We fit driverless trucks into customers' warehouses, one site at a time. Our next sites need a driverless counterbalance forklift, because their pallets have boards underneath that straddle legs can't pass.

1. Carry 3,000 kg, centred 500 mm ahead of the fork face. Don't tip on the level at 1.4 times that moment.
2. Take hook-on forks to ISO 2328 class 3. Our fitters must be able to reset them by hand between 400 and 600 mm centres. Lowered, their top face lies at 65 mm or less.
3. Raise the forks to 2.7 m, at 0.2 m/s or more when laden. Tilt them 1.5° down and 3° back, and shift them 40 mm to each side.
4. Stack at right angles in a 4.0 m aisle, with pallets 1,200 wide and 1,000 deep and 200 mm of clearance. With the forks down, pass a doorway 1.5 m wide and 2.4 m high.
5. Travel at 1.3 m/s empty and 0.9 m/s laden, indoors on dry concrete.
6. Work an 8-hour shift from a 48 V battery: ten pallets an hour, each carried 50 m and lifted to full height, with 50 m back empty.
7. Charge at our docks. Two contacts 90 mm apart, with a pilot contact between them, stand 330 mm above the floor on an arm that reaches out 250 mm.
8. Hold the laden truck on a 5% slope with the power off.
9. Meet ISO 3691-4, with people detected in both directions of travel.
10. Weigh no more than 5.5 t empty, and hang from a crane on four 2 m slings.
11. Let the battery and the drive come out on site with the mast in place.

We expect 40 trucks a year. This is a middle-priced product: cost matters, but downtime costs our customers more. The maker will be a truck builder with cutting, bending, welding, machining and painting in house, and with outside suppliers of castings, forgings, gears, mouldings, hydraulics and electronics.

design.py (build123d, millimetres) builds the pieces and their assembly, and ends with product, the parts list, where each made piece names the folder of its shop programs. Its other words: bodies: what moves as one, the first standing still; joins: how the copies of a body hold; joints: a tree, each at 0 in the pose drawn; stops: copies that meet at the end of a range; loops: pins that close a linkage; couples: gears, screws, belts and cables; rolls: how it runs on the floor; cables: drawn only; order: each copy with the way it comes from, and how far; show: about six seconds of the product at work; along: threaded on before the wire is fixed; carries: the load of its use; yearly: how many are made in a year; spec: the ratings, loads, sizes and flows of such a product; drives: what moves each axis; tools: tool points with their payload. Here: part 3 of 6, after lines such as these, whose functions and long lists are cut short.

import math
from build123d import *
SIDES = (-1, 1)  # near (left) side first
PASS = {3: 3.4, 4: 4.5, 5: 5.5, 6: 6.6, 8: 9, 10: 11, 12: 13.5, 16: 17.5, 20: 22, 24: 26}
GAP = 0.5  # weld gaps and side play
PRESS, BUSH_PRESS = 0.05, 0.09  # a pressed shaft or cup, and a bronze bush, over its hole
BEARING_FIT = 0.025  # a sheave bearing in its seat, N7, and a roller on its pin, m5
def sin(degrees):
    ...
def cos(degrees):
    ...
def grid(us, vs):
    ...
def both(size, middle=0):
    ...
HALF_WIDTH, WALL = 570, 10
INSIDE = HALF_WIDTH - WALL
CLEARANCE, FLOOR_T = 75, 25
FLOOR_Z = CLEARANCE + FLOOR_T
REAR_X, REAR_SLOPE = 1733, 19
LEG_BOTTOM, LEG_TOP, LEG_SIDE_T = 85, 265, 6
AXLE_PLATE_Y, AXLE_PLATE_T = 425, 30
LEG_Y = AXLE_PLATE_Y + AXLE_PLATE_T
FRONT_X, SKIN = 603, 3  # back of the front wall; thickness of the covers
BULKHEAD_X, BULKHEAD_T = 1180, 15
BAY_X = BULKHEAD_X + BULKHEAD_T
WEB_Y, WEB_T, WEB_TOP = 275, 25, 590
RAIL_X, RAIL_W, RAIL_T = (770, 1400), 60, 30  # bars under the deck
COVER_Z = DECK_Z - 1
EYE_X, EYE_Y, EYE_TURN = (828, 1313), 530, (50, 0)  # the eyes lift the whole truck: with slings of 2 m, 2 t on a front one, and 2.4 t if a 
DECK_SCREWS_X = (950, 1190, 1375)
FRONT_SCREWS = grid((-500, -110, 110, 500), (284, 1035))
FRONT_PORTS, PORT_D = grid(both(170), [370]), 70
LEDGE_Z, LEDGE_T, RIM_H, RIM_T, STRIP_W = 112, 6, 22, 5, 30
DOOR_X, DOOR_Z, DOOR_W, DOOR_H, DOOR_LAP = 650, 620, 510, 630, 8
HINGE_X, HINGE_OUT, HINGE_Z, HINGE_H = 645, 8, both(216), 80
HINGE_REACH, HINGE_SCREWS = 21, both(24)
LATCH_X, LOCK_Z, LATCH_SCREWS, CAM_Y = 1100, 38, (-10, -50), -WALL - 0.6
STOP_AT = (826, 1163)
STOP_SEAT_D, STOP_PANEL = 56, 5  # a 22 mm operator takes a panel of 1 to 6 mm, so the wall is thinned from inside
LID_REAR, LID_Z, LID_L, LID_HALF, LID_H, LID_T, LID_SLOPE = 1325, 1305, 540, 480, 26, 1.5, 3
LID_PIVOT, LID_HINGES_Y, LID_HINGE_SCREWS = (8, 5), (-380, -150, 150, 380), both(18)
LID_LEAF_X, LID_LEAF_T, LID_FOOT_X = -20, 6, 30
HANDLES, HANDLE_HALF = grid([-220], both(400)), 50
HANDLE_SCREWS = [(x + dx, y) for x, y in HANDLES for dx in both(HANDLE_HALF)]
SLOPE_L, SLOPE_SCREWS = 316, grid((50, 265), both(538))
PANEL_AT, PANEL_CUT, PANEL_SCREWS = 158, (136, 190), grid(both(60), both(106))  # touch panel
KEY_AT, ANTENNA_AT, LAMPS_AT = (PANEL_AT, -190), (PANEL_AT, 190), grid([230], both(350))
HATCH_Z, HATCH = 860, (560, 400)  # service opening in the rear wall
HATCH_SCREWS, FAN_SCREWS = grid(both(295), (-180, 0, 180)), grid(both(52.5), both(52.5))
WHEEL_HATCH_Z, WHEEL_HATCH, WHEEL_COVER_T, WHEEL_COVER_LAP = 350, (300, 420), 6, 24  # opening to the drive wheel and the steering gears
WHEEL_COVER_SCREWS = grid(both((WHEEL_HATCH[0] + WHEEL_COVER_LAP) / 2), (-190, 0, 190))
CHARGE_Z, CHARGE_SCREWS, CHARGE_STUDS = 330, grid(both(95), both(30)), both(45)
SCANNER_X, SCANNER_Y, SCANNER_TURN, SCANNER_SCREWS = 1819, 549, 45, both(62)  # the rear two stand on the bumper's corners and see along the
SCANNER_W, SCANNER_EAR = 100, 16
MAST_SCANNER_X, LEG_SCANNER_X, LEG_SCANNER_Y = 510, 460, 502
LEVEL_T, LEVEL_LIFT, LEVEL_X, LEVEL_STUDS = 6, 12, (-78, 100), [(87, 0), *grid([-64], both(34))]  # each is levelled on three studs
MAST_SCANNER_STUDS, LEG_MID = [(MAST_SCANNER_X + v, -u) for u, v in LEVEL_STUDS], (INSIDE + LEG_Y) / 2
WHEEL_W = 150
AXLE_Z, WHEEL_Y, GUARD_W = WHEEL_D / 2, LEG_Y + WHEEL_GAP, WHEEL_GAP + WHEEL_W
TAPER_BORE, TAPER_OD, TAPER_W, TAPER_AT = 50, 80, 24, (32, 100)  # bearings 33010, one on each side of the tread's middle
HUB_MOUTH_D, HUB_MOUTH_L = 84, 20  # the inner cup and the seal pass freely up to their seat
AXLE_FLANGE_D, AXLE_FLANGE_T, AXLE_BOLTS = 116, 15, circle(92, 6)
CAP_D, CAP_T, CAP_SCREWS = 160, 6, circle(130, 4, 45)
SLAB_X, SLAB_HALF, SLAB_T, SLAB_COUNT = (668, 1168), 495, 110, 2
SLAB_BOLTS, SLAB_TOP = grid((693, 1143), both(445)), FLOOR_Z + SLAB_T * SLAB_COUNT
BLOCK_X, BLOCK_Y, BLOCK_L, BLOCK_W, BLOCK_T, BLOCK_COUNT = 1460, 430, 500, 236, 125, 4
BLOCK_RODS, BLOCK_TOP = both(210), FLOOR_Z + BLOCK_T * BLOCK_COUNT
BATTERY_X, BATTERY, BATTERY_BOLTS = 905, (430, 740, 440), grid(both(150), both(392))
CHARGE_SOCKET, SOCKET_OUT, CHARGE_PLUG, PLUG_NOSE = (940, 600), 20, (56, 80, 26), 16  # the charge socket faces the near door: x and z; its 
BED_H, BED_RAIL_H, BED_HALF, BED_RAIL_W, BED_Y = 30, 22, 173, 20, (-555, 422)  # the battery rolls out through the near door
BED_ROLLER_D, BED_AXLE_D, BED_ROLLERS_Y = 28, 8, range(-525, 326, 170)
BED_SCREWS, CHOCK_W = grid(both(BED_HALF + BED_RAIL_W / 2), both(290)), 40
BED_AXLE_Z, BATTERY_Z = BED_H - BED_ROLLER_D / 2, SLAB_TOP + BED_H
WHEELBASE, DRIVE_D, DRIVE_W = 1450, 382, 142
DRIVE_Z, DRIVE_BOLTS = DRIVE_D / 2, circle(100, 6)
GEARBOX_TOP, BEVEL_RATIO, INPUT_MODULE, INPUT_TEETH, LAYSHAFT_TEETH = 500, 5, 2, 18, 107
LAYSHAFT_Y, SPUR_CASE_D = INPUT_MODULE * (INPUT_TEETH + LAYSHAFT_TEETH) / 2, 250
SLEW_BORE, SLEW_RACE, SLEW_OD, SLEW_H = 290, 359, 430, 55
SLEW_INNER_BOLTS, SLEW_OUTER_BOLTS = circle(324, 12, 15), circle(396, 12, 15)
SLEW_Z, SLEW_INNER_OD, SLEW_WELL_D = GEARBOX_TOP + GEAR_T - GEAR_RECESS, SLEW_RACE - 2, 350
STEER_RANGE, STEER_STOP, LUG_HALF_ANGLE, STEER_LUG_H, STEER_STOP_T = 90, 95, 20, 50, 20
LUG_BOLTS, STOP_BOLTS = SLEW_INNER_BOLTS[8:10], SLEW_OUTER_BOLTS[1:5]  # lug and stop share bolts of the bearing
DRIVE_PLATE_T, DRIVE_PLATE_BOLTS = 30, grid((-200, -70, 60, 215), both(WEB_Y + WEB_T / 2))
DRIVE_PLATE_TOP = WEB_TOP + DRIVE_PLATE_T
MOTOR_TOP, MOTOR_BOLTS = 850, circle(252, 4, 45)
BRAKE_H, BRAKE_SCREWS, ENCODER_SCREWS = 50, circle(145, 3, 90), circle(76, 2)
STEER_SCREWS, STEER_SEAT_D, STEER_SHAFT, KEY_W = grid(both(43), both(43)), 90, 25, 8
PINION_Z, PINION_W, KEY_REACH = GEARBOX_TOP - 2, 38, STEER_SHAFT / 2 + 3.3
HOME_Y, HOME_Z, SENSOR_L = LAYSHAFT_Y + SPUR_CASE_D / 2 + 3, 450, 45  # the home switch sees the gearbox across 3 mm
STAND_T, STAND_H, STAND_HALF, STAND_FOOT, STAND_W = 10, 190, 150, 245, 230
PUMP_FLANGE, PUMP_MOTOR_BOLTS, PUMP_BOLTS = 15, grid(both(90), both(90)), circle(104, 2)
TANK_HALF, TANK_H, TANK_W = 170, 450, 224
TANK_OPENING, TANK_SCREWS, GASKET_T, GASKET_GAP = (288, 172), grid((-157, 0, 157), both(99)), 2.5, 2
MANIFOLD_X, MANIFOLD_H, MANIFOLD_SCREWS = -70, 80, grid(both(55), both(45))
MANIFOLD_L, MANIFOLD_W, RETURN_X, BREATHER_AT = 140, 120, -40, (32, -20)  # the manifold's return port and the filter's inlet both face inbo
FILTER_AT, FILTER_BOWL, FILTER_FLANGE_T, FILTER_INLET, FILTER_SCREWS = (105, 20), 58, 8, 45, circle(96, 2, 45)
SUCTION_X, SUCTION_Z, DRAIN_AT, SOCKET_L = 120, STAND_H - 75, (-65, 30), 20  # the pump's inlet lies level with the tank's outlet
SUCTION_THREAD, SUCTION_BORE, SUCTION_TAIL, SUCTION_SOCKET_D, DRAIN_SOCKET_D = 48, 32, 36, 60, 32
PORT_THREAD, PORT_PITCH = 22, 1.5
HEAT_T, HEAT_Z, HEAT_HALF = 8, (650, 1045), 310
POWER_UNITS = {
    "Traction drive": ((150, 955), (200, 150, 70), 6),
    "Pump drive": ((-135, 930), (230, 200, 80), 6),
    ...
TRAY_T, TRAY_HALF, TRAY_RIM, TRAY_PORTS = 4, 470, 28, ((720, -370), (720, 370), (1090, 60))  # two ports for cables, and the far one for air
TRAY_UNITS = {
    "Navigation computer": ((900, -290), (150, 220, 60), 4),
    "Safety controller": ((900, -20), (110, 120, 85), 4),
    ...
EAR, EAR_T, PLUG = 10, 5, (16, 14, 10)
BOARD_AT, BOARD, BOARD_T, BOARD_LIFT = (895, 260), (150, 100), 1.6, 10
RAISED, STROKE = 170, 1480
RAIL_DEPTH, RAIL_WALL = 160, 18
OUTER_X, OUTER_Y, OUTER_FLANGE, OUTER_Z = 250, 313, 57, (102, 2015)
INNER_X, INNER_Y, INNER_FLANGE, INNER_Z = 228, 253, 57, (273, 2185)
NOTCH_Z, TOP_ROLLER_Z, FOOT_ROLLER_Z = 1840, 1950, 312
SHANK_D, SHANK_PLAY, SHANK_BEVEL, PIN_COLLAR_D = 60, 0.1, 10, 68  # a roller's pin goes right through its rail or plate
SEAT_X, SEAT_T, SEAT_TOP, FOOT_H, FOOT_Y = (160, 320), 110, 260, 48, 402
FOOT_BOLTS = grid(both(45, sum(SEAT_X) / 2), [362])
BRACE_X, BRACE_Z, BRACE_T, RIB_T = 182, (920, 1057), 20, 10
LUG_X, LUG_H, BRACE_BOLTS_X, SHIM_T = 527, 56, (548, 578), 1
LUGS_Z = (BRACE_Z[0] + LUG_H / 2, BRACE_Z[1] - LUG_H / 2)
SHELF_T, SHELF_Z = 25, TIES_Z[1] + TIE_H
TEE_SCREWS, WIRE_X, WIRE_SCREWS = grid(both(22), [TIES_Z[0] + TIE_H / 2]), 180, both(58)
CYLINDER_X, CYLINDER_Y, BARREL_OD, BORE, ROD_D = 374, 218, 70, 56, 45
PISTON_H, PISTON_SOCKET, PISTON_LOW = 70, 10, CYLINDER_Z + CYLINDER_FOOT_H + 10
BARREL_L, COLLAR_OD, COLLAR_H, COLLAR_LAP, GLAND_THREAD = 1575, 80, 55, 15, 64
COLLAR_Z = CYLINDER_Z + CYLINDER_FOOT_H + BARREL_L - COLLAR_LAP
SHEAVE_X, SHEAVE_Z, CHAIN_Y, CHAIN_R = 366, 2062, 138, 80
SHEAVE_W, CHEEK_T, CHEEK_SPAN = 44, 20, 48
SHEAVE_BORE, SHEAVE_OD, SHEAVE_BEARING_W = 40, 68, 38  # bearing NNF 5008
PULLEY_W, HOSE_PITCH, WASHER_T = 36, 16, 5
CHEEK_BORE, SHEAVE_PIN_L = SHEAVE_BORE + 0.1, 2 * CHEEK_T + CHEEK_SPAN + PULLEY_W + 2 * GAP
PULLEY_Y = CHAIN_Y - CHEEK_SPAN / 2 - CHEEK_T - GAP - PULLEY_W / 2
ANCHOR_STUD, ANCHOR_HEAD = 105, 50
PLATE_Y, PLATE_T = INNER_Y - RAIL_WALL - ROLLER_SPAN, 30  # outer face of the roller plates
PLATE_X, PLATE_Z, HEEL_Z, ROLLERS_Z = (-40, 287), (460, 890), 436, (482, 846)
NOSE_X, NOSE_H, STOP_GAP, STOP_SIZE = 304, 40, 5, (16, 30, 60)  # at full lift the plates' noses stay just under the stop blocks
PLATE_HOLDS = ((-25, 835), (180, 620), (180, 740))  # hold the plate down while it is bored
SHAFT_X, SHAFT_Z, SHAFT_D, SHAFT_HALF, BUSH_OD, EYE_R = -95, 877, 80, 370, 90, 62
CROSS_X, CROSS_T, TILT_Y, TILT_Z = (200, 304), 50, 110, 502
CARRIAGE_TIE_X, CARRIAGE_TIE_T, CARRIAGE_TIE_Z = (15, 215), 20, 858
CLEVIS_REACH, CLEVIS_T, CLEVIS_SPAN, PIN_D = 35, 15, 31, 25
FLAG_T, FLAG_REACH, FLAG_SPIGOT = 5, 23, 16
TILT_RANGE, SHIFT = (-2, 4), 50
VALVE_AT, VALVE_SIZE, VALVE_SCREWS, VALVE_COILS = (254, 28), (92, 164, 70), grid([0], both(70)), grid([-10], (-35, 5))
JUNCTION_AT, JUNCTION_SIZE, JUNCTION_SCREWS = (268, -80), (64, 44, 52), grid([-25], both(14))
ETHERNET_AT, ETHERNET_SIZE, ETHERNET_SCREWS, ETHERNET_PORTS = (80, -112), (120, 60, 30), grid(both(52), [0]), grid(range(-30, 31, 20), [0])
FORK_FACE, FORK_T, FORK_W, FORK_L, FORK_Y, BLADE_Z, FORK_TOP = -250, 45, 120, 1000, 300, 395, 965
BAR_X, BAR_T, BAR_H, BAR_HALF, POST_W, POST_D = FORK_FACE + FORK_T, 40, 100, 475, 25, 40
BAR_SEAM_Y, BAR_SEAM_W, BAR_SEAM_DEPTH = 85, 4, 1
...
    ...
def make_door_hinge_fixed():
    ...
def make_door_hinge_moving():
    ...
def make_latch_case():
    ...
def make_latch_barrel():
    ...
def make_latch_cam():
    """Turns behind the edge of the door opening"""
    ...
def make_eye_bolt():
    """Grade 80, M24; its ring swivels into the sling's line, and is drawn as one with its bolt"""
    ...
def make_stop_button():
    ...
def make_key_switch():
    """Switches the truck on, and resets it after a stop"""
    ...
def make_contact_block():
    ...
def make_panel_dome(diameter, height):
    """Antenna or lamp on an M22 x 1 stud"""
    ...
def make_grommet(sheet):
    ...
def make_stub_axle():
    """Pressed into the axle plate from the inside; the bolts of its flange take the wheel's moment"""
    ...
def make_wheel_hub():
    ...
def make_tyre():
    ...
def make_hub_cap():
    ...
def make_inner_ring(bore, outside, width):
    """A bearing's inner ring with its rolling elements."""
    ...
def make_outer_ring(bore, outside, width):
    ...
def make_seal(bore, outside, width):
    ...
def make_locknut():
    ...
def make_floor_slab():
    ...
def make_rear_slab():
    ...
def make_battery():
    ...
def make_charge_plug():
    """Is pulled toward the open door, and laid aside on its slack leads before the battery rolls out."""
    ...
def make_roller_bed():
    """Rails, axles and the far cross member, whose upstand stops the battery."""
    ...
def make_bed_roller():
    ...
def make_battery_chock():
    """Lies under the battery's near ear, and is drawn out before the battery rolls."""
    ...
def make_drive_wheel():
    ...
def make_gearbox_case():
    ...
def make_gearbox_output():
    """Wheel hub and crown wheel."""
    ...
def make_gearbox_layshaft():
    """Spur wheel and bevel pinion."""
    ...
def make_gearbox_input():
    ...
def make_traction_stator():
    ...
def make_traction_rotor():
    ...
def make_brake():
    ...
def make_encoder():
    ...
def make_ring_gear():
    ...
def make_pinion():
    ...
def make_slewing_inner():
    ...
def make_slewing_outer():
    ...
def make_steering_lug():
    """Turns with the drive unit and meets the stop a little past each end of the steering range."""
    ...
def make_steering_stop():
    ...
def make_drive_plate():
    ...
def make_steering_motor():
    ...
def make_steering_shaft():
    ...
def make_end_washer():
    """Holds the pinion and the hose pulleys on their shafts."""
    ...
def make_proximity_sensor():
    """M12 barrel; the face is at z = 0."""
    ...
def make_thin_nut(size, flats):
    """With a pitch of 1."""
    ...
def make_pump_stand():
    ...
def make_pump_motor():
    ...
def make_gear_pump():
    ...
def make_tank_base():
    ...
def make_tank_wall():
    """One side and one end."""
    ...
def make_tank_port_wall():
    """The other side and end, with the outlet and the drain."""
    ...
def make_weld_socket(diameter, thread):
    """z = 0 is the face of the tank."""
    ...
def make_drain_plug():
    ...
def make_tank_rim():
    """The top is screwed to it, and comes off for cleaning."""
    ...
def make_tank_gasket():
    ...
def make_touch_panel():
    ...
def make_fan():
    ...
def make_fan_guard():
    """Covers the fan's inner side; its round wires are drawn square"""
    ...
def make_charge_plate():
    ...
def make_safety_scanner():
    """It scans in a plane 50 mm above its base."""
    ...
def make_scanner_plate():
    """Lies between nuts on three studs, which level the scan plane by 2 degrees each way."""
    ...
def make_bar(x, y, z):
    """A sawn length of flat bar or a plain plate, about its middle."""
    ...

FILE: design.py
def make_sheave():
    w, root, rim, seat = SHEAVE_W / 2, CHAIN_R - 9, CHAIN_R + 5, (SHEAVE_OD - BEARING_FIT) / 2
    with BuildPart() as sheave:
        spin([(seat - 4, -w), (rim - 1, -w), (rim, 1 - w), (rim, 5 - w), (root, 5 - w), (root, w - 5), (rim, w - 5), (rim, w - 1), (rim - 1, w), (seat + 1, w), (seat, w - 1),
              (seat, -SHEAVE_BEARING_W / 2), (seat - 4, -SHEAVE_BEARING_W / 2)])
    return sheave.part


def make_sheave_spacer():
    with BuildPart() as spacer:
        spin(ring(SHEAVE_BORE + 0.3, 48, 0, (CHEEK_SPAN - SHEAVE_BEARING_W) / 2 - 0.1))
    return spacer.part


def make_sheave_pin():
    """z = 0 is the outer cheek's outer face; it reaches on through the hose pulley."""
    r, end = SHEAVE_BORE / 2 - 0.01, -SHEAVE_PIN_L
    with BuildPart() as pin:
        spin([(0, end), (r - 1, end), (r, end + 1), (r, 0), (25, 0), (25, 3), (24, 4), (0, 4)])
        blind_tap("Z", 10, end, end + 24)
    return pin.part


def make_hose_pulley():
    w, root, rim = PULLEY_W / 2, CHAIN_R - 6, CHAIN_R + 4
    with BuildPart() as pulley:
        spin(ring(SHEAVE_BORE + 0.1, 2 * rim, -w, w))
        for z in both(HOSE_PITCH / 2):
            spin(ring(2 * root, 2 * rim, *both(6.5, z)), mode=CUT)
    return pulley.part


def make_chain_anchor():
    with BuildPart() as anchor:
        prism("Y", [(-13, 0), (13, 0), (13, ANCHOR_HEAD, 10), (-13, ANCHOR_HEAD, 10)], -17, 17)
        for y in both(8):
            block(both(13), both(3.5, y), (ANCHOR_HEAD - 26, ANCHOR_HEAD), CUT)
        boss("Y", 8, -19, 19, [(0, ANCHOR_HEAD - 12)])
        boss("Z", 16, -ANCHOR_STUD, 0)
    return anchor.part

# ---------------------------------------------------------------- Carriage and tilting apron

def make_roller_plate():
    (front, back), (low, high), eye = PLATE_X, PLATE_Z, EYE_R + 5
    with BuildPart() as plate:
        prism("Y", [(NOSE_X, HEEL_Z, 5), (NOSE_X, low + NOSE_H), (back, low + NOSE_H, 3), (back, high, 10), (15, high, 30), (-15, SHAFT_Z + eye, 30), (SHAFT_X - eye, SHAFT_Z + eye, eye), (SHAFT_X - eye, SHAFT_Z - eye, eye),
                    (front, SHAFT_Z - eye, 10), (front, low + 33, 10), (55, low + 33, 8), (62, low, 8), (165, low, 10), (190, HEEL_Z, 10)], *both(PLATE_T / 2))
        prism("Y", rectangle((4, 108), (712, 788), 8), -PLATE_T, PLATE_T, CUT)
        prism("Y", [(-10, 525, 8), (62, 525, 8), (115, 577, 8), (115, 602, 8), (-10, 602, 8)], -PLATE_T, PLATE_T, CUT)
        hole("Y", BUSH_OD, -PLATE_T, PLATE_T, [(SHAFT_X, SHAFT_Z)])
        hole("Y", SHANK_D, -PLATE_T, PLATE_T, grid([INNER_X], ROLLERS_Z))
        hole("Y", 6, -PLATE_T, PLATE_T, PLATE_HOLDS)
        hole("Z", 8, SHAFT_Z, SHAFT_Z + eye + 1, [(SHAFT_X, 0)])  # grease nipple
    return plate.part


def make_carriage_beam():
    """Takes the chains and the tilt cylinders"""
    with BuildPart() as beam:
        block(CROSS_X, both(PLATE_Y - PLATE_T), both(CROSS_T / 2))
        hole("Z", PASS[16], -CROSS_T, CROSS_T, grid([SHEAVE_X - CHAIN_R], both(CHAIN_Y)))
        blind_tap("Z", 8, CROSS_T / 2, CROSS_T / 2 - 16, shifted(VALVE_SCREWS, *VALVE_AT))
        blind_tap("Z", 4, CROSS_T / 2, CROSS_T / 2 - 11, shifted(JUNCTION_SCREWS, *JUNCTION_AT))
    return beam.part


def make_junction_box():
    """The two cables from the mast end in its glands"""
    length, width, height = JUNCTION_SIZE
    with BuildPart() as box:
        prism("Z", rectangle(both(length / 2), both(width / 2), 4), 0, height)
        hole("Z", PASS[4], 0, height, JUNCTION_SCREWS)
    return box.part


def make_carriage_switch():
    """Hangs under the tie, with its M12 sockets downward"""
    length, width, height = ETHERNET_SIZE
    with BuildPart() as switch:
        prism("Z", rectangle(both(length / 2), both(width / 2), 5), -height, 0)
        boss("Z", 14, -height - PLUG[2], -height, ETHERNET_PORTS)
        hole("Z", PASS[5], -height, 0, ETHERNET_SCREWS)
    return switch.part


def make_carriage_tie():
    with BuildPart() as tie:
        block(CARRIAGE_TIE_X, both(PLATE_Y - PLATE_T), (0, CARRIAGE_TIE_T))
        hole("Z", 6, 0, CARRIAGE_TIE_T, grid([WIRE_X], WIRE_SCREWS))
        blind_tap("Z", 5, 0, 13, shifted(ETHERNET_SCREWS, *ETHERNET_AT))
    return tie.part


def make_clevis_lug():
    """About its pin; the foot is toward +x"""
    with BuildPart() as lug:
        prism("Y", [(CLEVIS_REACH, -24), (CLEVIS_REACH, 24), (-24, 24, 24), (-24, -24, 24)], *both(CLEVIS_T / 2))
        hole("Y", PIN_D, -CLEVIS_T, CLEVIS_T)
        hole("Y", 6, -CLEVIS_T, CLEVIS_T, [(FLAG_REACH, 0)])
    return lug.part


def make_clevis_pin():
    """z = 0 is the shoulder that its flag is welded to."""
    r, length, spigot = (PIN_D - 0.25) / 2, CLEVIS_SPAN + 2 * CLEVIS_T + 2, FLAG_SPIGOT / 2 - 0.2
    with BuildPart() as pin:
        spin([(0, -FLAG_T - 3), (spigot - 1, -FLAG_T - 3), (spigot, -FLAG_T - 2), (spigot, 0), (r, 0), (r, length - 1), (r - 1, length), (0, length)])
    return pin.part


def make_pin_flag():
    """Screwed to the lug, it keeps the pin from turning and from walking out"""
    with BuildPart() as flag:
        prism("Z", mirrored([(-16, 18, 12), (FLAG_REACH + 9, 9, 6)]), -FLAG_T, 0)
        hole("Z", FLAG_SPIGOT + 1, -FLAG_T, 0)
        hole("Z", PASS[6], -FLAG_T, 0, [(FLAG_REACH, 0)])
    return flag.part


def tilt_stroke():
    return [(SHAFT_Z - TILT_Z) * sin(angle) for angle in TILT_RANGE]


def make_tilt_barrel():
    """About its rear pin, pointing to -x"""
    short, long = tilt_stroke()
    with BuildPart() as barrel:
        boss("Y", 48, -15, 15)
        block((-32, 0), both(15), both(20))
        spin(ring(0, 76, -175, -30, 2), "X")
        hole("X", 63, -120 - long - 1, -90 - short + 1)
        hole("X", 32.1, -175, -120)
        boss("Z", 20, 30, 48, grid((-60, -155), [0]))
        hole("Y", PIN_D, -15, 15)
    return barrel.part


def make_tilt_rod():
    reach = TILT_FRONT - TILT_REAR
    with BuildPart() as rod:
        boss("X", 62.9, -120, -90)
        boss("X", 32, reach + 36, -120)
        block((reach, reach + 36), both(15), both(17))
        boss("Y", 48, -15, 15, [(reach, 0)])
        hole("Y", PIN_D, -15, 15, [(reach, 0)])
    return rod.part


def make_bush():
    with BuildPart() as bush:
        spin(ring(SHAFT_D + 0.25, BUSH_OD + BUSH_PRESS, *both(PLATE_T / 2), 0.5))
        spin(ring(BUSH_OD - 2, BUSH_OD + 1, *both(4)), mode=CUT)  # grease runs round this groove to the hole
        hole("Y", 4, 0, BUSH_OD)
    return bush.part


def make_grease_nipple():
    """DIN 71412 A, M8 x 1"""
    with BuildPart() as nipple:
        spin([(0, -5.5), (4, -5.5), (4, 0), (2.4, 0), (2.4, 6), (3.25, 7.5), (2, 10), (0, 10)])
        prism("Z", hexagon(9), 0, 3)
    return nipple.part


def make_tilt_shaft():
    """Pivot of the apron and guide of the side shifter"""
    with BuildPart() as shaft:
        spin(ring(0, SHAFT_D, -SHAFT_HALF, SHAFT_HALF, 1))
        hole("X", 9, SHAFT_D / 2 - 9, SHAFT_D, grid([0], both(RIB_Y + PLATE_T / 2)))  # for the set screws' dogs
    return shaft.part


def make_dog_screw():
    """ISO 4028 M12 x 25; its shoulder is at z = 0."""
    with BuildPart() as screw:
        spin([(0, -6), (4.25, -6), (4.25, 0), (6, 0), (6, 18), (5, 19), (0, 19)])
        prism("Z", hexagon(6), 11, 19, CUT)
    return screw.part


def make_apron():
    (low, high), (y, z), (wide, tall) = APRON_Z, DIAMOND_AT, DIAMOND
    with BuildPart() as apron:
        prism("X", [(-APRON_HALF, low, 10), (APRON_HALF, low, 10), (APRON_HALF, high, 10), (RIB_Y, high), (RIB_Y, APRON_RAIL, 12), (-RIB_Y, APRON_RAIL, 12), (-RIB_Y, high),
                    (-APRON_HALF, high, 10)], 0, APRON_T)
        for s in SIDES:
            prism("X", [(s * y - wide, z, 6), (s * y, z - tall, 6), (s * y + wide, z, 6), (s * y, z + tall, 6)], 0, APRON_T, CUT)
        blind_tap("X", 5, 0, 14, [(s * PAD_SLIDE_AT[0] + dy, PAD_SLIDE_AT[1]) for s in SIDES for dy in PAD_SLIDE_SCREWS])
    return apron.part


def make_apron_stiffener():
    """Carries the push of the tilt cylinders out to the ribs"""
    return make_bar(STIFFENER_W, 2 * RIB_Y, STIFFENER_Z[1] - STIFFENER_Z[0])


def make_apron_rib():
    front, back, low, high = SHAFT_X - EYE_R, SHAFT_X + EYE_R, SHAFT_Z - EYE_R, SHAFT_Z + EYE_R
    with BuildPart() as rib:
        prism("Y", [(APRON_BACK, APRON_Z[0] + 12), (APRON_BACK + 35, APRON_Z[0] + 12, 10), (back, 700, 50), (back, high, EYE_R), (front, high, EYE_R), (front, low, 15),
                    (APRON_BACK, low)], *both(PLATE_T / 2))
        hole("Y", RIB_BORE, -PLATE_T, PLATE_T, [(SHAFT_X, SHAFT_Z)])
        hole("Y", PASS[16], -PLATE_T, PLATE_T, [SHIFTER_AT])
        hole("Z", 12, SHAFT_Z, high + 1, [(SHAFT_X, 0)])
    return rib.part


def make_slide_pad():
    """Greased; the lower bar slides on it"""
    with BuildPart() as pad:
        prism("X", rectangle(both(PAD_SLIDE[0] / 2), both(PAD_SLIDE[1] / 2), 4), -PAD_SLIDE_T, 0)
        countersunk("X", 5, -PAD_SLIDE_T, 0, grid(PAD_SLIDE_SCREWS, [0]), PAD_WEAR)
    return pad.part


def make_shift_barrel():
    """From its foot along +y"""
    with BuildPart() as barrel:
        spin(ring(0, SHIFTER_OD, 0, 195, 2), "Y")
        boss("X", 18, 20, SHIFTER_PORT, grid(SHIFTER_PORTS, [0]))
        hole("Y", SHIFTER_BORE, 90 - SHIFT, 120 + SHIFT)
        hole("Y", SHIFTER_ROD + 0.1, 120, 195)
        hole("Y", 16, 0, 28)
    return barrel.part


def make_shift_rod():
    end = SHIFT_LUG_Y + RIB_Y
    with BuildPart() as rod:
        boss("Y", SHIFTER_BORE - 0.1, 90, 120)
        boss("Y", SHIFTER_ROD, 120, end)
        hole("Y", 16, end - 28, end)
    return rod.part


# ---------------------------------------------------------------- Side shifter, forks and backrest

def hook_bar(notches, width, seam):
    """An ISO 2328 class 3 bar: front face at x = 0, edge of the lip at z = 0, body below it."""
    block((0, BAR_T), both(BAR_HALF), (-BAR_H, 0))
    block((HOOK_LIP, BAR_T), both(BAR_HALF), (-HOOK_STEP, 0), CUT)
    for y in notches:
        block((0, HOOK_LIP), both(width / 2, y), (-HOOK_STEP, 0), CUT)
    block((0, BAR_SEAM_DEPTH), both(BAR_SEAM_W / 2, seam), (-BAR_H, 0), CUT)


def make_upper_bar():
    with BuildPart() as bar:
        hook_bar(NOTCHES_Y, NOTCH_W, BAR_SEAM_Y)
        blind_tap("Z", 5, -BAR_H, 12 - BAR_H, shifted(HUB_SCREWS, HUB_AT[0] - BAR_X, HUB_AT[1]))
    return bar.part


def make_lower_bar():
    """Fitted with its lip downward."""
    with BuildPart() as bar:
        hook_bar([0], DROP_W, -BAR_SEAM_Y)
        blind_tap("X", 10, BAR_T, BAR_T - 24, [(s * KEEPER_Y + dy, BAR_BOTTOM - KEEPER_Z) for s in SIDES for dy in KEEPER_SCREWS])
    return bar.part


def make_end_post():
    with BuildPart() as post:
        block((0, POST_D), both(POST_W / 2), (BAR_BOTTOM + HOOK_STEP, BAR_TOP - HOOK_STEP))
        hole("Y", 12, -POST_W, POST_W, grid([HOOP_X - BAR_X], HOOP_BOLTS_Z))
    return post.part


def make_upright():
    """With the end posts, it keeps the upper bar from rolling about the tilt shaft. Both ends are bevelled for butt welds."""
    low, high, bevel = BAR_BOTTOM + BAR_H, BAR_TOP - BAR_H, UPRIGHT_BEVEL
    half = BAR_T / 2
    with BuildPart() as upright:
        prism("Y", [(bevel - half, low), (half - bevel, low), (half, low + bevel), (half, high - bevel), (half - bevel, high), (bevel - half, high), (-half, high - bevel), (-half, low + bevel)],
              *both(UPRIGHT_W / 2))
        hole("Y", 10, -UPRIGHT_W, UPRIGHT_W, [(0, UPRIGHT_LEAD_Z)])  # for the pallet switch's lead
    return upright.part


def make_hanger():
    """The fork frame hangs on the shaft by two of these"""
    front, step = BAR_BACK - SHAFT_X, BAR_TOP - HOOK_STEP - SHAFT_Z
    with BuildPart() as hanger:
        prism("Y", [(front, 3 - EYE_R), (front + 20, -EYE_R), (EYE_R, -EYE_R, EYE_R), (EYE_R, EYE_R, EYE_R), (front + 20, EYE_R), (front, step)], *both(PLATE_T / 2))
        hole("Y", BUSH_OD, -PLATE_T, PLATE_T)
        hole("Z", 8, 0, EYE_R + 1)  # grease nipple
    return hanger.part


def make_shift_lug():
    """The shift cylinder pushes here"""
    front, step, (x, z) = BAR_BACK - SHAFT_X, BAR_TOP - HOOK_STEP - SHAFT_Z, (SHIFTER_AT[0] - SHAFT_X, SHIFTER_AT[1] - SHAFT_Z)
    with BuildPart() as lug:
        prism("Y", [(front, 5 - EYE_R), (x - 35, z - 28, 25), (EYE_R, z - 28, 25), (EYE_R, EYE_R, EYE_R), (front + 20, EYE_R), (front, step)], 0, SHIFT_LUG_T)
        hole("Y", SHAFT_D + 6, 0, SHIFT_LUG_T)
        hole("Y", PASS[16], 0, SHIFT_LUG_T, [(x, z)])
    return lug.part


def make_keeper():
    """Hooks behind the apron, so that the fork frame cannot swing out"""
    with BuildPart() as keeper:
        block((0, KEEPER_L), both(KEEPER_HALF), KEEPER_SPAN)
        block((0, KEEPER_SLOT), both(KEEPER_HALF), (KEEPER_STEP, KEEPER_SPAN[1]), CUT)
        hole("X", PASS[10], 0, KEEPER_L, grid(KEEPER_SCREWS, [0]))
    return keeper.part


def make_fork():
    """Forged fork with ISO 2328 class 3 hooks; the origin is on its face, at the top of the blade."""
    top, lip, low = FORK_TOP - BLADE_Z, BAR_TOP - BLADE_Z, BAR_BOTTOM - BLADE_Z - 0.4
    throat, back, half = FORK_T + HOOK_LIP + GAP, FORK_T + BAR_T - 4, FORK_W / 2
    with BuildPart() as fork:
        prism("Y", [(-FORK_L, -9), (-FORK_L + 250, 0), (0, 0, 18), (0, top), (FORK_T, top), (FORK_T, -FORK_T, 58), (-FORK_L / 2, -FORK_T), (-FORK_L, -19)], -half, half)
        prism("Z", mirrored([(-FORK_L, half - 10, 48), (-FORK_L + 160, half + 1), (2 * FORK_T, half + 1)]), -FORK_T, top, Mode.INTERSECT)
        prism("Y", [(FORK_T, top - 8), (back - 12, top - 8), (back, lip + 12), (back, lip - HOOK_STEP + 1), (throat, lip - HOOK_STEP + 1), (throat, lip), (FORK_T, lip)], 8 - half, half - 8)
        prism("Y", [(FORK_T - 12, low - 22), (back - 8, low - 22), (back, low - 10), (back, low + HOOK_STEP - 1), (throat, low + HOOK_STEP - 1), (throat, low), (FORK_T - 12, low)],
              8 - half, half - 8)
        hole("Z", 20, lip, top, [(FORK_T + HOOK_LIP / 2, 0)])
        for s in SIDES:  # its maker taps the shank for the pallet switch
            hole("Y", 5, s * (half - 12), s * half, shifted(SWITCH_SCREWS, -FORK_FACE, -BLADE_Z))
    return fork.part


def make_fork_pin():
    """Indexing plunger; its pin drops into a notch of the upper bar."""
    hook = FORK_TOP - 8 - BAR_TOP
    with BuildPart() as pin:
        spin([(0, -hook - 13), (7.5, -hook - 13), (9.1, -hook - 11), (9.1, -hook), (10, -hook), (10, 0), (10.5, 0), (10.5, 12), (4, 12), (4, 20), (10, 22), (10, 30), (0, 32)])
    return pin.part


def make_backrest_hoop():
    y, (low, high) = HOOP_Y + HOOP_T, HOOP_Z
    with BuildPart() as hoop:
        fold("X", [(y, low), (y, high), (-y, high), (-y, low)], HOOP_T, 30, *both(HOOP_W / 2))
        hole("Y", PASS[12], -y, y, grid([0], HOOP_BOLTS_Z))
    return hoop.part


def make_backrest_rail():
    return make_bar(HOOP_W, 2 * HOOP_Y, HOOP_T)


def make_slat():
    return make_bar(40, 6, HOOP_Z[1] - MID_RAIL_Z - 2 * HOOP_T)


def box_tube(axis, width, height, wall, start, end):
    prism(axis, rectangle(both(width / 2), both(height / 2), wall + 1), start, end)
    prism(axis, rectangle(both(width / 2 - wall), both(height / 2 - wall), 1), start, end, CUT)


def make_cable_duct():
    with BuildPart() as duct:
        box_tube("Z", 40, 25, GUIDE_WALL, BAR_TOP + 25, HOOP_Z[1])
    return duct.part


def make_arm_block():
    return make_bar(HOOP_W, GUIDE, ARM_LIFT)


def make_arm_guide():
    with BuildPart() as guide:
        box_tube("X", GUIDE, GUIDE, GUIDE_WALL, *GUIDE_X)
        hole("Y", PASS[6], GUIDE / 2 - GUIDE_WALL, GUIDE / 2, grid(ARM_SCREWS_X, [0]))
    return guide.part


def make_sensor_arm():
    """Is set to the load's depth and clamped in its guide."""
    with BuildPart() as arm:
        prism("X", rectangle(both(ARM / 2), both(ARM / 2), 2), *ARM_X)
        blind_tap("X", 12, ARM_X[0], ARM_X[0] + 44, pitch=1)
        hole("Z", 9, -ARM, ARM, [(LEAD_X, 0)])  # the sensor's lead leaves here
    return arm.part


def make_camera_rail():
    with BuildPart() as rail:
        box_tube("Y", GUIDE, GUIDE, GUIDE_WALL, *both(ARM_Y - GUIDE / 2))
    return rail.part


def make_visor():
    """About the camera's screws."""
    foot = ARM_Z + GUIDE / 2 - CAMERA_AT[1]
    top, out = foot + VISOR_H, CAMERA_HALF + VISOR_T
    with BuildPart() as visor:
        fold("X", [(out, foot), (out, top), (-out, top), (-out, foot)], VISOR_T, VISOR_T, -58, 68)
        prism("Y", [(-58, top), (-58, top - 28), (-32, foot), (68, foot), (26, top - 10), (26, top)], -out, out, Mode.INTERSECT)
        hole("Y", PASS[5], -out, out)
    return visor.part


def make_camera():
    with BuildPart() as camera:
        prism("Y", rectangle(both(22), both(18), 5), *both(CAMERA_HALF))
        boss("X", 20, -26, -22, grid(both(22), [0]))
        for s in SIDES:
            hole("Y", 5, s * (CAMERA_HALF - 10), s * CAMERA_HALF)
    return camera.part


def make_sensor_hub():
    """Gathers the sensors of the fork frame onto one cable"""
    deep, long, high = HUB_SIZE
    with BuildPart() as hub:
        prism("Z", rectangle(both(deep / 2), both(long / 2), 5), 0, high)
        hole("Z", PASS[5], 0, high, HUB_SCREWS)
    return hub.part


def make_pallet_switch():
    """About its shaft; the paddle hangs between its cheeks."""
    x, z = PADDLE_AT
    with BuildPart() as switch:
        prism("Y", rectangle((-6, BAR_X - x - 1), (BAR_BOTTOM + 25 - z, 14), 3), *both(SWITCH_W / 2))
        block((-6, 12), both(14.2), (-16, 14), CUT)
        boss("Y", 6, -15, 15)
        hole("Y", PASS[5], -SWITCH_W, SWITCH_W, shifted(SWITCH_SCREWS, -x, -z))
    return switch.part


def make_pallet_paddle():
    lean = lambda reach, out: (-reach * sin(PADDLE_LEAN) - out * cos(PADDLE_LEAN), -reach * cos(PADDLE_LEAN) + out * sin(PADDLE_LEAN))
    with BuildPart() as paddle:
        boss("Y", 20, -14, 14)
        fold("Y", [lean(0, 9), lean(PADDLE_L - 25, 9), lean(PADDLE_L, 0)], 4, 20, -14, 14)
        hole("Y", 6.1, -14, 14)
    return paddle.part


# ---------------------------------------------------------------- Screws and nuts

def make_cap_screw(size, length):
    """ISO 4762"""
    head = {3: 5.5, 4: 7, 5: 8.5, 6: 10, 8: 13, 10: 16, 12: 18, 16: 24, 20: 30}[size]
    with BuildPart() as screw:
        spin([(0, -length), (size / 2 - 0.4, -length), (size / 2, 0.4 - length), (size / 2, 0), (head / 2, 0), (head / 2, size * 0.9), (head * 0.44, size), (0, size)])
        prism("Z", hexagon(size * 0.8), size * 0.45, size, CUT)
    return screw.part


def make_button_screw(size, length):
    """ISO 7380"""
    head, high = {4: 7.6, 5: 9.5, 6: 10.5, 8: 14}[size] / 2, size * 0.55
    with BuildPart() as screw:
        spin([(0, -length), (size / 2 - 0.4, -length), (size / 2, 0.4 - length), (size / 2, 0), (head, 0), (head, high * 0.15), (head * 0.85, high * 0.5), (head * 0.45, high), (0, high)])
        prism("Z", hexagon(size * 0.6), high * 0.35, high, CUT)
    return screw.part


def make_sunk_screw(size, length):
    """ISO 10642"""
    with BuildPart() as screw:
        spin([(0, -length), (size / 2 - 0.4, -length), (size / 2, 0.4 - length), (size / 2, -size * 0.62), (size * 1.12, 0), (0, 0)])
        prism("Z", hexagon(size * 0.6), -size * 0.4, 0, CUT)
    return screw.part


def make_hex_bolt(size, length):
    """ISO 4017"""
    flats, high = {12: (18, 7.5), 16: (24, 10)}[size]
    with BuildPart() as bolt:
        spin([(0, -length), (size / 2 - 0.6, -length), (size / 2, 0.6 - length), (size / 2, 0), (0, 0)])
        prism("Z", hexagon(flats), 0, high)
    return bolt.part


def make_stud(size, length):
    """A length of threaded rod."""
    with BuildPart() as stud:
        spin(ring(0, size, -length, 0, 0.6))
    return stud.part


NUTS = {5: (8, 6.2), 6: (10, 5), 8: (13, 6.8), 16: (24, 14.8), 20: (30, 18)}


def make_nut(size):
    """ISO 4032; M5 is ISO 10511, M6 is DIN 929."""
    with BuildPart() as nut:
        prism("Z", hexagon(NUTS[size][0]), 0, NUTS[size][1])
        hole("Z", size, 0, NUTS[size][1])
    return nut.part


# ---------------------------------------------------------------- Places

UP, DOWN, AFT, FORE = (0, 0, 1), (0, 0, -1), (1, 0, 0), (-1, 0, 0)


def pair(x, y, z):
    return [Pos(x, s * y, z) for s in SIDES]


def flipped(x, y, z):
    """A piece drawn for the far side, and the same piece turned over for the near one."""
    return [Pos(x, 0, z) * flip * Pos(0, y, 0) for flip in FLIPS]


def outward(x, y, z, sign=1):
    """Both sides, with +z pointing outward (or inward)."""
    return [toward((x, s * y, z), (0, s * sign, 0)) for s in SIDES]


def within(frames, places):
    return [frame * place for frame in frames for place in places]


def lifted(*levels):
    return [Pos(0, 0, z) for z in levels]


DOOR_FRAMES = flipped(HINGE_X, HALF_WIDTH, DOOR_Z)
LATCH_FRAMES = within(DOOR_FRAMES, [Pos(LATCH_X - HINGE_X, 0, 0)])
WHEEL_FRAMES = [Plane((0, s * WHEEL_Y, AXLE_Z), x_dir=AFT, z_dir=(0, s, 0)).location for s in SIDES]
LID_HINGES = [Pos(LID_AXIS.X, y, LID_AXIS.Z) for y in LID_HINGES_Y]
REAR_FRAME = Plane((REAR_X, 0, 0), x_dir=(0, 1, 0), z_dir=AFT).location
HEAT_FRAME = Plane((BAY_X + HEAT_T, 0, 0), x_dir=(0, 1, 0), z_dir=AFT).location
TRAY_FRAME = Pos(0, 0, BRACE_Z[1] + TRAY_T)
BOARD_FRAME = TRAY_FRAME * Pos(*BOARD_AT, 0)
PINION_FRAME = DRIVE_FRAME * STEER_FRAME * Pos(0, 0, PINION_Z) * Rot(0, 0, PINION_TURN)
CYLINDER_FRAMES = [Pos(CYLINDER_X, s * CYLINDER_Y, 0) * Rot(0, 0, 90 - 90 * s) for s in SIDES]
PISTON_Z, GLAND_Z = PISTON_LOW + RAISED, COLLAR_Z + COLLAR_H
SHEAVE_FRAMES = outward(SHEAVE_X, CHAIN_Y, SHEAVE_Z)
ROLLER_FRAMES = (outward(INNER_X, OUTER_Y - RAIL_WALL, TOP_ROLLER_Z, -1) + outward(OUTER_X, INNER_Y, FOOT_ROLLER_Z)
                 + [place for z in ROLLERS_Z for place in outward(INNER_X, PLATE_Y, z)])
CARRIAGE_ANCHOR_Z, MAST_ANCHOR_Z = TILT_Z + CROSS_T / 2 + 32, SHELF_Z + SHELF_T + 52
CLEVIS_YS = [s * TILT_Y + dy for s in SIDES for dy in both((CLEVIS_SPAN + CLEVIS_T) / 2)]
PIN_FRAMES = [Plane((x, s * (TILT_Y - CLEVIS_SPAN / 2 - CLEVIS_T), TILT_Z), x_dir=foot, z_dir=(0, s, 0)).location for x, foot in ((TILT_REAR, AFT), (TILT_FRONT, FORE)) for s in SIDES]
ARM_FRAMES = flipped(0, ARM_Y, ARM_Z)
ARM_SET = GUIDE / 2 - GUIDE_WALL - ARM / 2  # the clamp screws push the arm against the far wall
FORK_FRAMES = pair(FORK_FACE, FORK_Y, BLADE_Z)
TAB_X, BEAM_TOP = CYLINDER_X + BARREL_OD / 2, TILT_Z + CROSS_T / 2
HOSE_CLAMPS = pair(SHEAVE_X + CHAIN_R, PULLEY_Y, SHELF_Z + SHELF_T)
LEVEL_FRAMES = [Pos(MAST_SCANNER_X, 0, FLOOR_Z + LEVEL_LIFT) * Rot(0, 0, -90), *pair(LEG_SCANNER_X, LEG_SCANNER_Y, LEG_TOP + LEVEL_LIFT)]
SCANNER_FRAMES = [Pos(SCANNER_X, s * SCANNER_Y, LEDGE_Z) * Rot(0, 0, s * SCANNER_TURN) for s in SIDES] + within(LEVEL_FRAMES, [Pos(0, 0, LEVEL_T) * Rot(0, 0, 90)])
BED_FRAME, STOP_SEAT_Y, SOCKET_Y = Pos(BATTERY_X, 0, SLAB_TOP), HALF_WIDTH - STOP_PANEL, -BATTERY[1] / 2 - SOCKET_OUT
SUCTION_FRAME, DRAIN_FRAME = TANK_FRAME * toward((SUCTION_X, -TANK_W / 2, SUCTION_Z), (0, -1, 0)), TANK_FRAME * toward((TANK_HALF, *DRAIN_AT), AFT)
RETURN_FRAMES = [TANK_FRAME * toward((x, y, TANK_TOP + MANIFOLD_H / 2), (0, -1, 0)) for x, y in ((RETURN_X, -MANIFOLD_W / 2), (FILTER_AT[0], FILTER_AT[1] - FILTER_INLET))]
WIRE_FRAME = Pos(WIRE_X, 0, CARRIAGE_TIE_Z) * Rot(180, 0, 0)
STOP_Z = PLATE_Z[0] + NOSE_H + STROKE - RAISED + STOP_GAP


def unit_place(name):
    return HEAT_FRAME * Pos(*POWER_UNITS[name][0], 0) if name in POWER_UNITS else TRAY_FRAME * Pos(*TRAY_UNITS[name][0], 0)


def copies(piece, places):
    return [place * piece for place in places]


if __name__ == "__main__":
    assembly = Compound(children=[
        Pos(0, 0, CLEARANCE) * make_floor(),  # Floor-1
        Pos(0, WALL / 2 - HALF_WIDTH, 0) * make_side_wall(),  # Side wall-1
        Pos(0, HALF_WIDTH - WALL / 2, 0) * make_side_wall_right(),  # Side wall right-1
        *copies(make_leg_side(), pair(0, INSIDE + LEG_SIDE_T / 2, 0)),  # Leg side
        *copies(make_axle_plate(), pair(0, AXLE_PLATE_Y + AXLE_PLATE_T / 2, 0)),  # Axle plate
        *copies(make_wheel_guard(), pair(0, LEG_Y + GUARD_W / 2, 0)),  # Wheel guard
        *copies(make_leg_top(), flipped(0, LEG_MID, LEG_TOP - WALL / 2)),  # Leg top
        *copies(make_mast_seat(), [Pos(sum(SEAT_X) / 2, 0, SEAT_TOP) * Rot(0, 0, turn) * Pos(0, FOOT_BOLTS[0][1], 0) for turn in (180, 0)]),  # Mast seat
        Pos(FRONT_X, 0, 0) * make_sill(),  # Sill-1
        Pos(FRONT_X, 0, 0) * make_front_beam(),  # Front beam-1
        *copies(make_brace_lug(), [place for z in LUGS_Z for place in pair(0, OUTER_Y + 1.5 * BRACE_T + SHIM_T, z)]),  # Brace lug
        *copies(make_brace_shim(), [place for z in LUGS_Z for place in pair(0, OUTER_Y + BRACE_T + SHIM_T / 2, z)]),  # Brace shim
        Pos(BULKHEAD_X, 0, 0) * make_bulkhead(),  # Bulkhead-1
        *copies(make_drive_web(), pair(0, WEB_Y + WEB_T / 2, 0)),  # Drive web
        Pos(REAR_X, 0, 0) * make_rear_wall(),  # Rear wall-1
        *copies(make_top_rail(), flipped(0, INSIDE - RAIL_W / 2, COVER_Z - SKIN - RAIL_T / 2)),  # Top rail
        *copies(make_cleat(), within([SLOPE_FRAME], pair(0, SLOPE_SCREWS[1][1], -SKIN))),  # Cleat
        *copies(make_ledge(), flipped(0, 0, LEDGE_Z - LEDGE_T / 2)),  # Ledge

        *copies(make_ledge_rim(), flipped(0, 0, LEDGE_Z - LEDGE_T - RIM_H / 2)),  # Ledge rim
        *copies(make_safety_edge(), flipped(0, 0, LEDGE_Z - (LEDGE_T + RIM_H) / 2)),  # Safety edge

        Pos(FRONT_X, 0, 0) * make_front_wall(),  # Front wall-1
        *copies(make_button_screw(6, 14), heads("X", -1, FRONT_X - SKIN, FRONT_SCREWS)),  # Front wall screw
        *copies(make_grommet(SKIN), heads("X", -1, FRONT_X, FRONT_PORTS)),  # Grommet
        make_hood(),  # Hood-1
        Pos(0, 0, COVER_Z) * make_curb(),  # Curb-1
        *copies(make_button_screw(8, 20), heads("Z", 1, COVER_Z, grid(DECK_SCREWS_X, both(INSIDE - RAIL_W / 2)))),  # Hood screw
        *copies(make_eye_bolt(), [Pos(x, s * EYE_Y, COVER_Z) * Rot(0, 0, -s * turn) for x, turn in zip(EYE_X, EYE_TURN) for s in SIDES]),  # Eye bolt
        LID_FRAME * make_lid(),  # Lid-1
        *copies(make_lid_hinge_foot(), LID_HINGES),  # Lid hinge foot
        *copies(make_lid_hinge_leaf(), within(LID_HINGES, [Rot(0, LID_SLOPE, 0)])),  # Lid hinge leaf
        *copies(make_button_screw(5, 16), within(LID_HINGES, heads("Z", 1, COVER_Z - LID_AXIS.Z + 5, grid([LID_FOOT_X], LID_HINGE_SCREWS)))),  # Hinge foot screw
        *copies(make_nut(5), within(LID_HINGES, heads("Z", -1, COVER_Z - SKIN - LID_AXIS.Z, grid([LID_FOOT_X], LID_HINGE_SCREWS)))),  # Hinge foot nut
        *copies(make_button_screw(5, 8), within([LID_FRAME], heads("Z", -1, -LID_T, [(LID_LEAF_X, y + dy) for y in LID_HINGES_Y for dy in LID_HINGE_SCREWS]))),  # Hinge leaf screw
        *copies(make_handle(), [LID_FRAME * Pos(*at, 0) * Rot(0, 0, 90) for at in HANDLES]),  # Handle
        *copies(make_button_screw(5, 12), within([LID_FRAME], heads("Z", -1, -LID_T, HANDLE_SCREWS))),  # Handle screw
        SLOPE_FRAME * make_rear_cover(),  # Rear cover-1
        *copies(make_button_screw(6, 12), within([SLOPE_FRAME], heads("Z", 1, 0, SLOPE_SCREWS))),  # Rear cover screw
        SLOPE_FRAME * Pos(PANEL_AT, 0, 0) * make_touch_panel(),  # Touch panel-1
        *copies(make_button_screw(4, 8), within([SLOPE_FRAME], heads("Z", -1, -SKIN, shifted(PANEL_SCREWS, PANEL_AT)))),  # Panel screw
        SLOPE_FRAME * Pos(*KEY_AT, 0) * make_key_switch(),  # Key switch-1
        SLOPE_FRAME * Pos(*KEY_AT, -SKIN) * make_contact_block(),  # Key contact block-1
        SLOPE_FRAME * Pos(*ANTENNA_AT, 0) * make_panel_dome(80, 24),  # Antenna-1
        *copies(make_panel_dome(50, 32), within([SLOPE_FRAME], heads("Z", 1, 0, LAMPS_AT))),  # Status lamp
        *copies(make_thin_nut(PORT_THREAD, 27), within([SLOPE_FRAME], heads("Z", -1, -SKIN, [ANTENNA_AT, *LAMPS_AT]))),  # Panel nut
        REAR_FRAME * Pos(0, HATCH_Z, 0) * make_service_cover(),  # Service cover-1
        *copies(make_button_screw(6, 10), within([REAR_FRAME], heads("Z", 1, SKIN, shifted(HATCH_SCREWS, 0, HATCH_Z)))),  # Service cover screw
        REAR_FRAME * Pos(0, HATCH_Z, 0) * make_fan(),  # Fan-1
        *copies(make_button_screw(4, 12), within([REAR_FRAME], heads("Z", 1, SKIN, shifted(FAN_SCREWS, 0, HATCH_Z)))),  # Fan screw
        REAR_FRAME * Pos(0, HATCH_Z, -40) * make_fan_guard(),  # Fan guard-1
        *copies(make_button_screw(4, 12), within([REAR_FRAME], heads("Z", -1, -40, shifted(FAN_SCREWS, 0, HATCH_Z)))),  # Fan guard screw
        REAR_FRAME * Pos(0, WHEEL_HATCH_Z, 0) * make_wheel_cover(),  # Wheel cover-1
        *copies(make_button_screw(6, 16), within([REAR_FRAME], heads("Z", 1, WHEEL_COVER_T, shifted(WHEEL_COVER_SCREWS, 0, WHEEL_HATCH_Z)))),  # Wheel cover screw
        REAR_FRAME * Pos(0, CHARGE_Z, WHEEL_COVER_T) * make_charge_plate(),  # Charging contacts-1
        *copies(make_cap_screw(6, 30), within([REAR_FRAME], heads("Z", 1, WHEEL_COVER_T + 20, shifted(CHARGE_SCREWS, 0, CHARGE_Z)))),  # Contact screw
        *copies(make_safety_scanner(), SCANNER_FRAMES),  # Safety scanner
        *copies(make_cap_screw(6, 25), within(SCANNER_FRAMES, heads("Z", 1, SCANNER_EAR, grid([0], SCANNER_SCREWS)))),  # Scanner screw
        *copies(make_scanner_plate(), LEVEL_FRAMES),  # Scanner plate
        *copies(make_stud(8, 45), within(LEVEL_FRAMES, heads("Z", 1, 35 - LEVEL_LIFT, LEVEL_STUDS))),  # Levelling stud
        *copies(make_nut(8), within(LEVEL_FRAMES, heads("Z", -1, 0, LEVEL_STUDS))),  # Levelling nut
        *copies(make_nut(8), within(LEVEL_FRAMES, heads("Z", 1, LEVEL_T, LEVEL_STUDS))),  # Levelling locknut
        *copies(make_door(), DOOR_FRAMES),  # Door
        *copies(make_door_hinge_fixed(), within(DOOR_FRAMES, lifted(*HINGE_Z))),  # Door hinge fixed leaf
        *copies(make_door_hinge_moving(), within(DOOR_FRAMES, lifted(*HINGE_Z))),  # Door hinge moving leaf
        *copies(make_sunk_screw(5, 16), within(within(DOOR_FRAMES, lifted(*HINGE_Z)), heads("Y", 1, HINGE_OUT, grid([-HINGE_REACH], HINGE_SCREWS)))),  # Wall hinge screw
        *copies(make_sunk_screw(5, 16), within(within(DOOR_FRAMES, lifted(*HINGE_Z)), heads("Y", 1, HINGE_OUT, grid([HINGE_REACH], HINGE_SCREWS)))),  # Door hinge screw
        *copies(make_nut(5), within(within(DOOR_FRAMES, lifted(*HINGE_Z)), heads("Y", -1, 0, grid([HINGE_REACH], HINGE_SCREWS)))),  # Door hinge nut
        *copies(make_latch_case(), LATCH_FRAMES),  # Latch case
        *copies(make_latch_barrel(), within(LATCH_FRAMES, lifted(LOCK_Z))),  # Latch barrel
        *copies(make_latch_cam(), within(LATCH_FRAMES, [Pos(0, CAM_Y, LOCK_Z)])),  # Latch cam
        *copies(make_button_screw(4, 8), within(LATCH_FRAMES, heads("Y", -1, 0, grid([0], LATCH_SCREWS)))),  # Latch screw
        *copies(make_button_screw(5, 10), within(LATCH_FRAMES, heads("Y", -1, CAM_Y - SKIN, [(0, LOCK_Z)]))),  # Cam screw
        *copies(make_stop_button(), outward(STOP_AT[0], HALF_WIDTH, STOP_AT[1])),  # Stop button
        *copies(make_contact_block(), outward(STOP_AT[0], STOP_SEAT_Y, STOP_AT[1])),  # Stop contact block

        *copies(make_stub_axle(), WHEEL_FRAMES),  # Stub axle
        *copies(make_cap_screw(12, 40), within(WHEEL_FRAMES, heads("Z", -1, AXLE_PLATE_Y - AXLE_FLANGE_T - WHEEL_Y, AXLE_BOLTS))),  # Stub axle bolt
        *copies(make_wheel_hub(), WHEEL_FRAMES),  # Wheel hub
        *copies(make_tyre(), WHEEL_FRAMES),  # Tyre
        *copies(make_inner_ring(TAPER_BORE, TAPER_OD, TAPER_W), within(WHEEL_FRAMES, lifted(*TAPER_AT))),  # Wheel bearing cone
        *copies(make_outer_ring(TAPER_BORE, TAPER_OD, TAPER_W), within(WHEEL_FRAMES, lifted(*TAPER_AT))),  # Wheel bearing cup
        *copies(make_seal(60, TAPER_OD, 8), within(WHEEL_FRAMES, lifted(HUB_MOUTH_L + 2))),  # Hub seal
        *copies(make_locknut(), within(WHEEL_FRAMES, lifted(TAPER_AT[1] + TAPER_W))),  # Locknut
        *copies(make_hub_cap(), within(WHEEL_FRAMES, lifted(WHEEL_W - CAP_T))),  # Hub cap
        *copies(make_sunk_screw(6, 16), within(WHEEL_FRAMES, heads("Z", 1, WHEEL_W, CAP_SCREWS))),  # Hub cap screw

        *copies(make_floor_slab(), lifted(*range(FLOOR_Z, SLAB_TOP, SLAB_T))),  # Floor ballast
        *copies(make_cap_screw(20, 240), heads("Z", 1, SLAB_TOP, SLAB_BOLTS)),  # Ballast bolt
        *copies(make_rear_slab(), [place for z in range(FLOOR_Z, BLOCK_TOP, BLOCK_T) for place in pair(BLOCK_X, BLOCK_Y, z)]),  # Rear ballast
        *copies(make_stud(20, 555), within([STAND_FRAME, TANK_FRAME], heads("Z", 1, 32, grid(BLOCK_RODS, [0])))),  # Ballast rod
        *copies(make_nut(20), within([STAND_FRAME, TANK_FRAME], heads("Z", 1, STAND_T, grid(BLOCK_RODS, [0])))),  # Ballast nut
        BED_FRAME * make_roller_bed(),  # Roller bed-1
        *copies(make_bed_roller(), [BED_FRAME * Pos(0, y, BED_AXLE_Z) for y in BED_ROLLERS_Y]),  # Bed roller
        *copies(make_cap_screw(6, 35), within([BED_FRAME], heads("Z", 1, BED_RAIL_H, BED_SCREWS))),  # Roller bed screw
        BED_FRAME * Pos(0, BATTERY_BOLTS[0][1], 0) * make_battery_chock(),  # Battery chock-1
        Pos(BATTERY_X, 0, BATTERY_Z) * make_battery(),  # Battery-1
        *copies(make_cap_screw(12, 60), heads("Z", 1, BATTERY_Z + 8, shifted(BATTERY_BOLTS, BATTERY_X))),  # Battery bolt
        Pos(CHARGE_SOCKET[0], SOCKET_Y, CHARGE_SOCKET[1]) * make_charge_plug(),  # Charge plug-1

        DRIVE_FRAME * Pos(0, 0, WEB_TOP) * make_drive_plate(),  # Drive plate-1
        *copies(make_cap_screw(12, 55), within([DRIVE_FRAME], heads("Z", 1, DRIVE_PLATE_TOP, DRIVE_PLATE_BOLTS))),  # Drive plate bolt
        DRIVE_FRAME * Pos(0, 0, SLEW_Z) * make_slewing_outer(),  # Slewing outer ring-1
        DRIVE_FRAME * Pos(0, 0, SLEW_Z) * make_slewing_inner(),  # Slewing inner ring-1
        *copies(make_cap_screw(12, 50), within([DRIVE_FRAME], heads("Z", 1, DRIVE_PLATE_TOP, [p for p in SLEW_OUTER_BOLTS if p not in STOP_BOLTS]))),  # Outer ring bolt
        *copies(make_cap_screw(10, 100), within([DRIVE_FRAME], heads("Z", 1, SLEW_Z + SLEW_H, [p for p in SLEW_INNER_BOLTS if p not in LUG_BOLTS]))),  # Inner ring bolt
        DRIVE_FRAME * Pos(0, 0, SLEW_Z + SLEW_H) * make_steering_lug(),  # Steering lug-1
        *copies(make_cap_screw(10, 150), within([DRIVE_FRAME], heads("Z", 1, SLEW_Z + SLEW_H + STEER_LUG_H, LUG_BOLTS))),  # Steering lug bolt
        DRIVE_FRAME * Pos(0, 0, DRIVE_PLATE_TOP) * make_steering_stop(),  # Steering stop-1
        *copies(make_cap_screw(12, 70), within([DRIVE_FRAME], heads("Z", 1, DRIVE_PLATE_TOP + STEER_STOP_T, STOP_BOLTS))),  # Steering stop bolt
        DRIVE_FRAME * Pos(0, 0, GEARBOX_TOP) * make_ring_gear(),  # Ring gear-1
        DRIVE_FRAME * make_gearbox_case(),  # Gearbox case-1
        DRIVE_FRAME * Pos(0, 0, DRIVE_Z) * make_gearbox_output(),  # Gearbox output-1
        DRIVE_FRAME * Pos(0, LAYSHAFT_Y, 0) * Rot(0, 0, -90) * make_gearbox_layshaft(),  # Gearbox layshaft-1
        DRIVE_FRAME * make_gearbox_input(),  # Gearbox input-1
        DRIVE_FRAME * Pos(0, 0, DRIVE_Z) * make_drive_wheel(),  # Drive wheel-1
        *copies(make_cap_screw(12, 45), within([DRIVE_FRAME], heads("Y", -1, 15, shifted(DRIVE_BOLTS, 0, DRIVE_Z)))),  # Wheel bolt
        DRIVE_FRAME * make_traction_stator(),  # Traction stator-1
        DRIVE_FRAME * make_traction_rotor(),  # Traction rotor-1
        *copies(make_cap_screw(10, 30), within([DRIVE_FRAME], heads("Z", 1, GEARBOX_TOP + 16, MOTOR_BOLTS))),  # Traction motor bolt
        DRIVE_FRAME * Pos(0, 0, MOTOR_TOP) * make_brake(),  # Brake-1
        *copies(make_cap_screw(8, 65), within([DRIVE_FRAME], heads("Z", 1, MOTOR_TOP + BRAKE_H, BRAKE_SCREWS))),  # Brake screw
        DRIVE_FRAME * Pos(0, 0, MOTOR_TOP + BRAKE_H) * make_encoder(),  # Traction encoder-1
        *copies(make_cap_screw(4, 12), within([DRIVE_FRAME], heads("Z", 1, MOTOR_TOP + BRAKE_H + 3, ENCODER_SCREWS))),  # Encoder screw
        DRIVE_FRAME * STEER_FRAME * Pos(0, 0, DRIVE_PLATE_TOP) * make_steering_motor(),  # Steering motor-1
        *copies(make_cap_screw(8, 30), within([DRIVE_FRAME * STEER_FRAME], heads("Z", 1, DRIVE_PLATE_TOP + 12, STEER_SCREWS))),  # Steering motor screw
        PINION_FRAME * make_steering_shaft(),  # Steering shaft-1
        PINION_FRAME * make_pinion(),  # Pinion-1
        *copies(make_end_washer(), [PINION_FRAME * Pos(0, 0, -WASHER_T)] + outward(SHEAVE_X, PULLEY_Y - PULLEY_W / 2 - GAP, SHEAVE_Z, -1)),  # End washer
        *copies(make_cap_screw(10, 25), [PINION_FRAME * toward((0, 0, -WASHER_T), DOWN)] + outward(SHEAVE_X, PULLEY_Y - PULLEY_W / 2 - GAP - WASHER_T, SHEAVE_Z, -1)),  # End screw
        *copies(make_proximity_sensor(), [toward((WHEELBASE, HOME_Y, HOME_Z), (0, -1, 0))]),  # Steering home switch

        STAND_FRAME * make_pump_stand(),  # Pump stand-1
        STAND_FRAME * Pos(0, 0, STAND_H) * make_pump_motor(),  # Pump motor-1
        *copies(make_cap_screw(10, 25), within([STAND_FRAME], heads("Z", 1, STAND_H + PUMP_FLANGE, PUMP_MOTOR_BOLTS))),  # Pump motor bolt
        STAND_FRAME * Pos(0, 0, STAND_H) * make_gear_pump(),  # Gear pump-1
        *copies(make_cap_screw(10, 30), within([STAND_FRAME], heads("Z", -1, STAND_H - 14, PUMP_BOLTS))),  # Pump bolt
        TANK_FRAME * make_tank_base(),  # Tank base-1
        TANK_FRAME * make_tank_wall(),  # Tank wall-1
        TANK_FRAME * make_tank_port_wall(),  # Tank port wall-1
        SUCTION_FRAME * make_weld_socket(SUCTION_SOCKET_D, SUCTION_THREAD),  # Suction socket-1
        DRAIN_FRAME * make_weld_socket(DRAIN_SOCKET_D, PORT_THREAD),  # Drain socket-1
        DRAIN_FRAME * Pos(0, 0, SOCKET_L) * make_drain_plug(),  # Drain plug-1
        TANK_FRAME * Pos(0, 0, TANK_RIM_TOP) * make_tank_rim(),  # Tank rim-1
        TANK_FRAME * Pos(0, 0, TANK_RIM_TOP + GASKET_GAP / 2) * make_tank_gasket(),  # Tank gasket-1
